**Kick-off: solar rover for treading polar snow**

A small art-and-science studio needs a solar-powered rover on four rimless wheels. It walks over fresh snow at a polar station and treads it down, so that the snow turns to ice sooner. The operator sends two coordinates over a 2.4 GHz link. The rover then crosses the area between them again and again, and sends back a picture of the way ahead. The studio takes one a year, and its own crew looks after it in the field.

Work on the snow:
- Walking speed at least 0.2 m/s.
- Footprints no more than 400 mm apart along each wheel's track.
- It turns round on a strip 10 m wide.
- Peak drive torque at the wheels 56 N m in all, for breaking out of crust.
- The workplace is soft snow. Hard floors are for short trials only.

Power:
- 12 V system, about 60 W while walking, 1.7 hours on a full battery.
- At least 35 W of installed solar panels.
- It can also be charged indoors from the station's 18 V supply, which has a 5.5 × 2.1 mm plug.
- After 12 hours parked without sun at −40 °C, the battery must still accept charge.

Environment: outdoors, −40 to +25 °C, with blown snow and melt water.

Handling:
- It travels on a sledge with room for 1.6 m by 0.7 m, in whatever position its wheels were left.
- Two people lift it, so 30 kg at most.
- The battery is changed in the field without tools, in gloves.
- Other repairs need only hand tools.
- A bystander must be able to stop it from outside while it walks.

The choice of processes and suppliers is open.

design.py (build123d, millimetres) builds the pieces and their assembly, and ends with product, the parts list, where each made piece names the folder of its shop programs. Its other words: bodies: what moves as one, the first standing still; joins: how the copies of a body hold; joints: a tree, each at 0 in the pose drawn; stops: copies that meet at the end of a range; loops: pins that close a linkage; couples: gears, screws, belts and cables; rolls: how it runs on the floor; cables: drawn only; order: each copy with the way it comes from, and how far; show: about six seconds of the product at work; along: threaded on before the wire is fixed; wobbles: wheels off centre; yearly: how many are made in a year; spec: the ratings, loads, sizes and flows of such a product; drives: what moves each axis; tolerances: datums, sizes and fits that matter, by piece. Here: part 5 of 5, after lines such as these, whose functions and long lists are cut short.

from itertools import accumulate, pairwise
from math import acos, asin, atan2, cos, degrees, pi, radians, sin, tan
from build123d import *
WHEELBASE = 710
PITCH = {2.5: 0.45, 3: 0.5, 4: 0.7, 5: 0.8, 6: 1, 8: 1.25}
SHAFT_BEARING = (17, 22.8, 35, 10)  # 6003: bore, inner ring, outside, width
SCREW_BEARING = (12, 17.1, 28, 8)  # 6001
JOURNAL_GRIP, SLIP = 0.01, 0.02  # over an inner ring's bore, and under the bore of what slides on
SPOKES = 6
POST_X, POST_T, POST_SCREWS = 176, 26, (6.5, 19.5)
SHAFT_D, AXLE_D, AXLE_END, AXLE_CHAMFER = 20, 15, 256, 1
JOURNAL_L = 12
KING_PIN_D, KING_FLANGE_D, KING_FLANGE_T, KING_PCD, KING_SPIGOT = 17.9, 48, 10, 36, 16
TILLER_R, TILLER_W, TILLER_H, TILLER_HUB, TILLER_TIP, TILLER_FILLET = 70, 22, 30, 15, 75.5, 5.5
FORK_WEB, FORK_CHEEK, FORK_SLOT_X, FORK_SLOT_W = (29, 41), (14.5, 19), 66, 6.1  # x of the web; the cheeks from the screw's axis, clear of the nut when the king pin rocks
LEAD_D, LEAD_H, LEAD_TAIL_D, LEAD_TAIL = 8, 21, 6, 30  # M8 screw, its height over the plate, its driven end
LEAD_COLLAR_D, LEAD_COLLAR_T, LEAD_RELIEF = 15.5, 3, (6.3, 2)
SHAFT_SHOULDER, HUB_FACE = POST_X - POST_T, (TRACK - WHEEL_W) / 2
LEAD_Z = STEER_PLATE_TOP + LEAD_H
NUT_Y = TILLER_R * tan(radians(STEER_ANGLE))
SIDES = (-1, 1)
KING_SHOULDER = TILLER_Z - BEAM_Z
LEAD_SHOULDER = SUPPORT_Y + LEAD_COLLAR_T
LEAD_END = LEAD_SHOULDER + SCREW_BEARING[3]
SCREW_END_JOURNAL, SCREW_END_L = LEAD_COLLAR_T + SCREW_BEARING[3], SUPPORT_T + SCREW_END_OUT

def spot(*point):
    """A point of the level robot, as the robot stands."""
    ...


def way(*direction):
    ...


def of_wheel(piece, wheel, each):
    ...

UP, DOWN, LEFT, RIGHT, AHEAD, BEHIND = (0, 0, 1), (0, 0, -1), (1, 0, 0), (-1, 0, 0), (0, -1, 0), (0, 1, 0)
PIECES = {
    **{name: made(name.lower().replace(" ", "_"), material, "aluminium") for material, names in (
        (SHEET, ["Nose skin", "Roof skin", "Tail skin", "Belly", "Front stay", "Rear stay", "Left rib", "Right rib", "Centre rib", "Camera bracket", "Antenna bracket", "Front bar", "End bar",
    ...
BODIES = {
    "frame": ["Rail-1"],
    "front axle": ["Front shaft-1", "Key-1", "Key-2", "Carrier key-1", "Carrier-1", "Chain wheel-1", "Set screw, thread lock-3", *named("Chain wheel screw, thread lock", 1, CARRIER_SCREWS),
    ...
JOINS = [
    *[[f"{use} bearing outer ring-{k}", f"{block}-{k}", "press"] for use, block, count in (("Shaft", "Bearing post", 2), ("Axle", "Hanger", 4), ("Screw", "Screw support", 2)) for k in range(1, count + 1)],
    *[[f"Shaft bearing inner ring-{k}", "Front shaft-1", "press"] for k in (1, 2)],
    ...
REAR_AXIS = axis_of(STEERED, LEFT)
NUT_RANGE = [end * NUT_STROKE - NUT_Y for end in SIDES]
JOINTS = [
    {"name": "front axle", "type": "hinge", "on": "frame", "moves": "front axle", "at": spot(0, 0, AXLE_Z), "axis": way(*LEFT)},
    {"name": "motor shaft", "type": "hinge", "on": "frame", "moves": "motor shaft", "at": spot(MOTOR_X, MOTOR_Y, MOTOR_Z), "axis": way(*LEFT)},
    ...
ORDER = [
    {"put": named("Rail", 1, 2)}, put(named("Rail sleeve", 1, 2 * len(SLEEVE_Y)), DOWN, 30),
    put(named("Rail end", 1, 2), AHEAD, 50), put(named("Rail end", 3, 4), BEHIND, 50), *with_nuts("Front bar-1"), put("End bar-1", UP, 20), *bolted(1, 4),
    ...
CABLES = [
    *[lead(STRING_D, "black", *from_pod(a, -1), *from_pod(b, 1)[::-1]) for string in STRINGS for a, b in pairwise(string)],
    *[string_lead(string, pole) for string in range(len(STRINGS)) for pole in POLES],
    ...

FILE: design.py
product = {
    "name": "Solar polar rover on rimless wheels",
    "yearly": 1,
    "pieces": PIECES,
    "bodies": BODIES,
    "joins": JOINS,
    "joints": JOINTS,
    "stops": [{"joint": "steering nut", "at": end, "between": ["Steering nut-1", f"Buffer-{2 * k}"]} for k, end in enumerate(NUT_RANGE, 1)],
    "loops": [{"between": ["rear beam", "steering nut"], "type": "slot", "at": spot(TILLER_R, WHEELBASE + NUT_Y, LEAD_Z + sum(FORK_CHEEK) / 2), "axis": way(*UP), "along": way(*REAR_AXIS)}],
    "couples": [{"follows": "motor shaft", "drive": "front axle", "between": ["Sprocket-1", "Chain wheel-1"], "belt": "Chain-1"},
                {"follows": "steering nut", "drive": "steering screw", "ratio": PITCH[LEAD_D] / 360, "between": ["Steering nut-1", "Lead screw-1"]}],
    "drives": [{"joint": "front axle", "by": ["Drive motor-1", "Drive motor shaft-1"], "rated": 27, "peak": 56, "speed": 45},
               {"joint": "steering screw", "by": ["Steering motor-1", "Steering motor shaft-1"], "rated": 0.27, "peak": 0.5, "speed": 1860}],
    "rolls": {"along": way(*AHEAD), "driven_by": "front axle", "wobbles": True,  # the wheels are centred but rimless: they step from foot to foot
              "wheels": [[joint, *of_wheel("Foot", k, SPOKES), *of_wheel("Stud", k, 2 * SPOKES)] for k, joint in enumerate(["front axle", "front axle", "rear right wheel", "rear left wheel"])]},
    "cables": CABLES,
    "tolerances": {"Front shaft": {"features": [{"at": [0, -(SHAFT_BEARING[0] + JOURNAL_GRIP) / 2, side * (SHAFT_SHOULDER + JOURNAL_L / 2)], "size": "js5"} for side in SIDES]},
                   "Half axle": {"features": [{"at": [0, (AXLE_D - SLIP) / 2, POST_X], "size": "h6"}]},
                   "King pin": {"features": [{"at": [0, KING_PIN_D / 2, KING_SHOULDER / 2], "size": "h7"}]},
                   "Lead screw": {"features": [{"at": [0, (SCREW_BEARING[0] + JOURNAL_GRIP) / 2, -(LEAD_SHOULDER + LEAD_END) / 2], "size": "js6"}]},
                   "Screw end": {"features": [{"at": [0, (SCREW_BEARING[0] + JOURNAL_GRIP) / 2, (LEAD_COLLAR_T + SCREW_END_JOURNAL) / 2], "size": "js6"}]}},
    "order": ORDER,
    "show": [{"move": {"front axle": 60 * k, "steering screw": travel * 360 / PITCH[LEAD_D]}, "seconds": 2, "steady": True}
             for k, travel in enumerate((-NUT_Y, -NUT_Y, 0.95 * NUT_RANGE[1]), 1)],
    "spec": {"grams": 20000,
             "size": [1400, None, 900], "loads": [{"joint": "front axle", "newton_metres": 56}],
             "volts": 12, "watts": 60, "run_hours": 1.7, "hot": {"Heater mat-1": 40}, "use": "outdoor", "celsius": [-40, 25]},
}
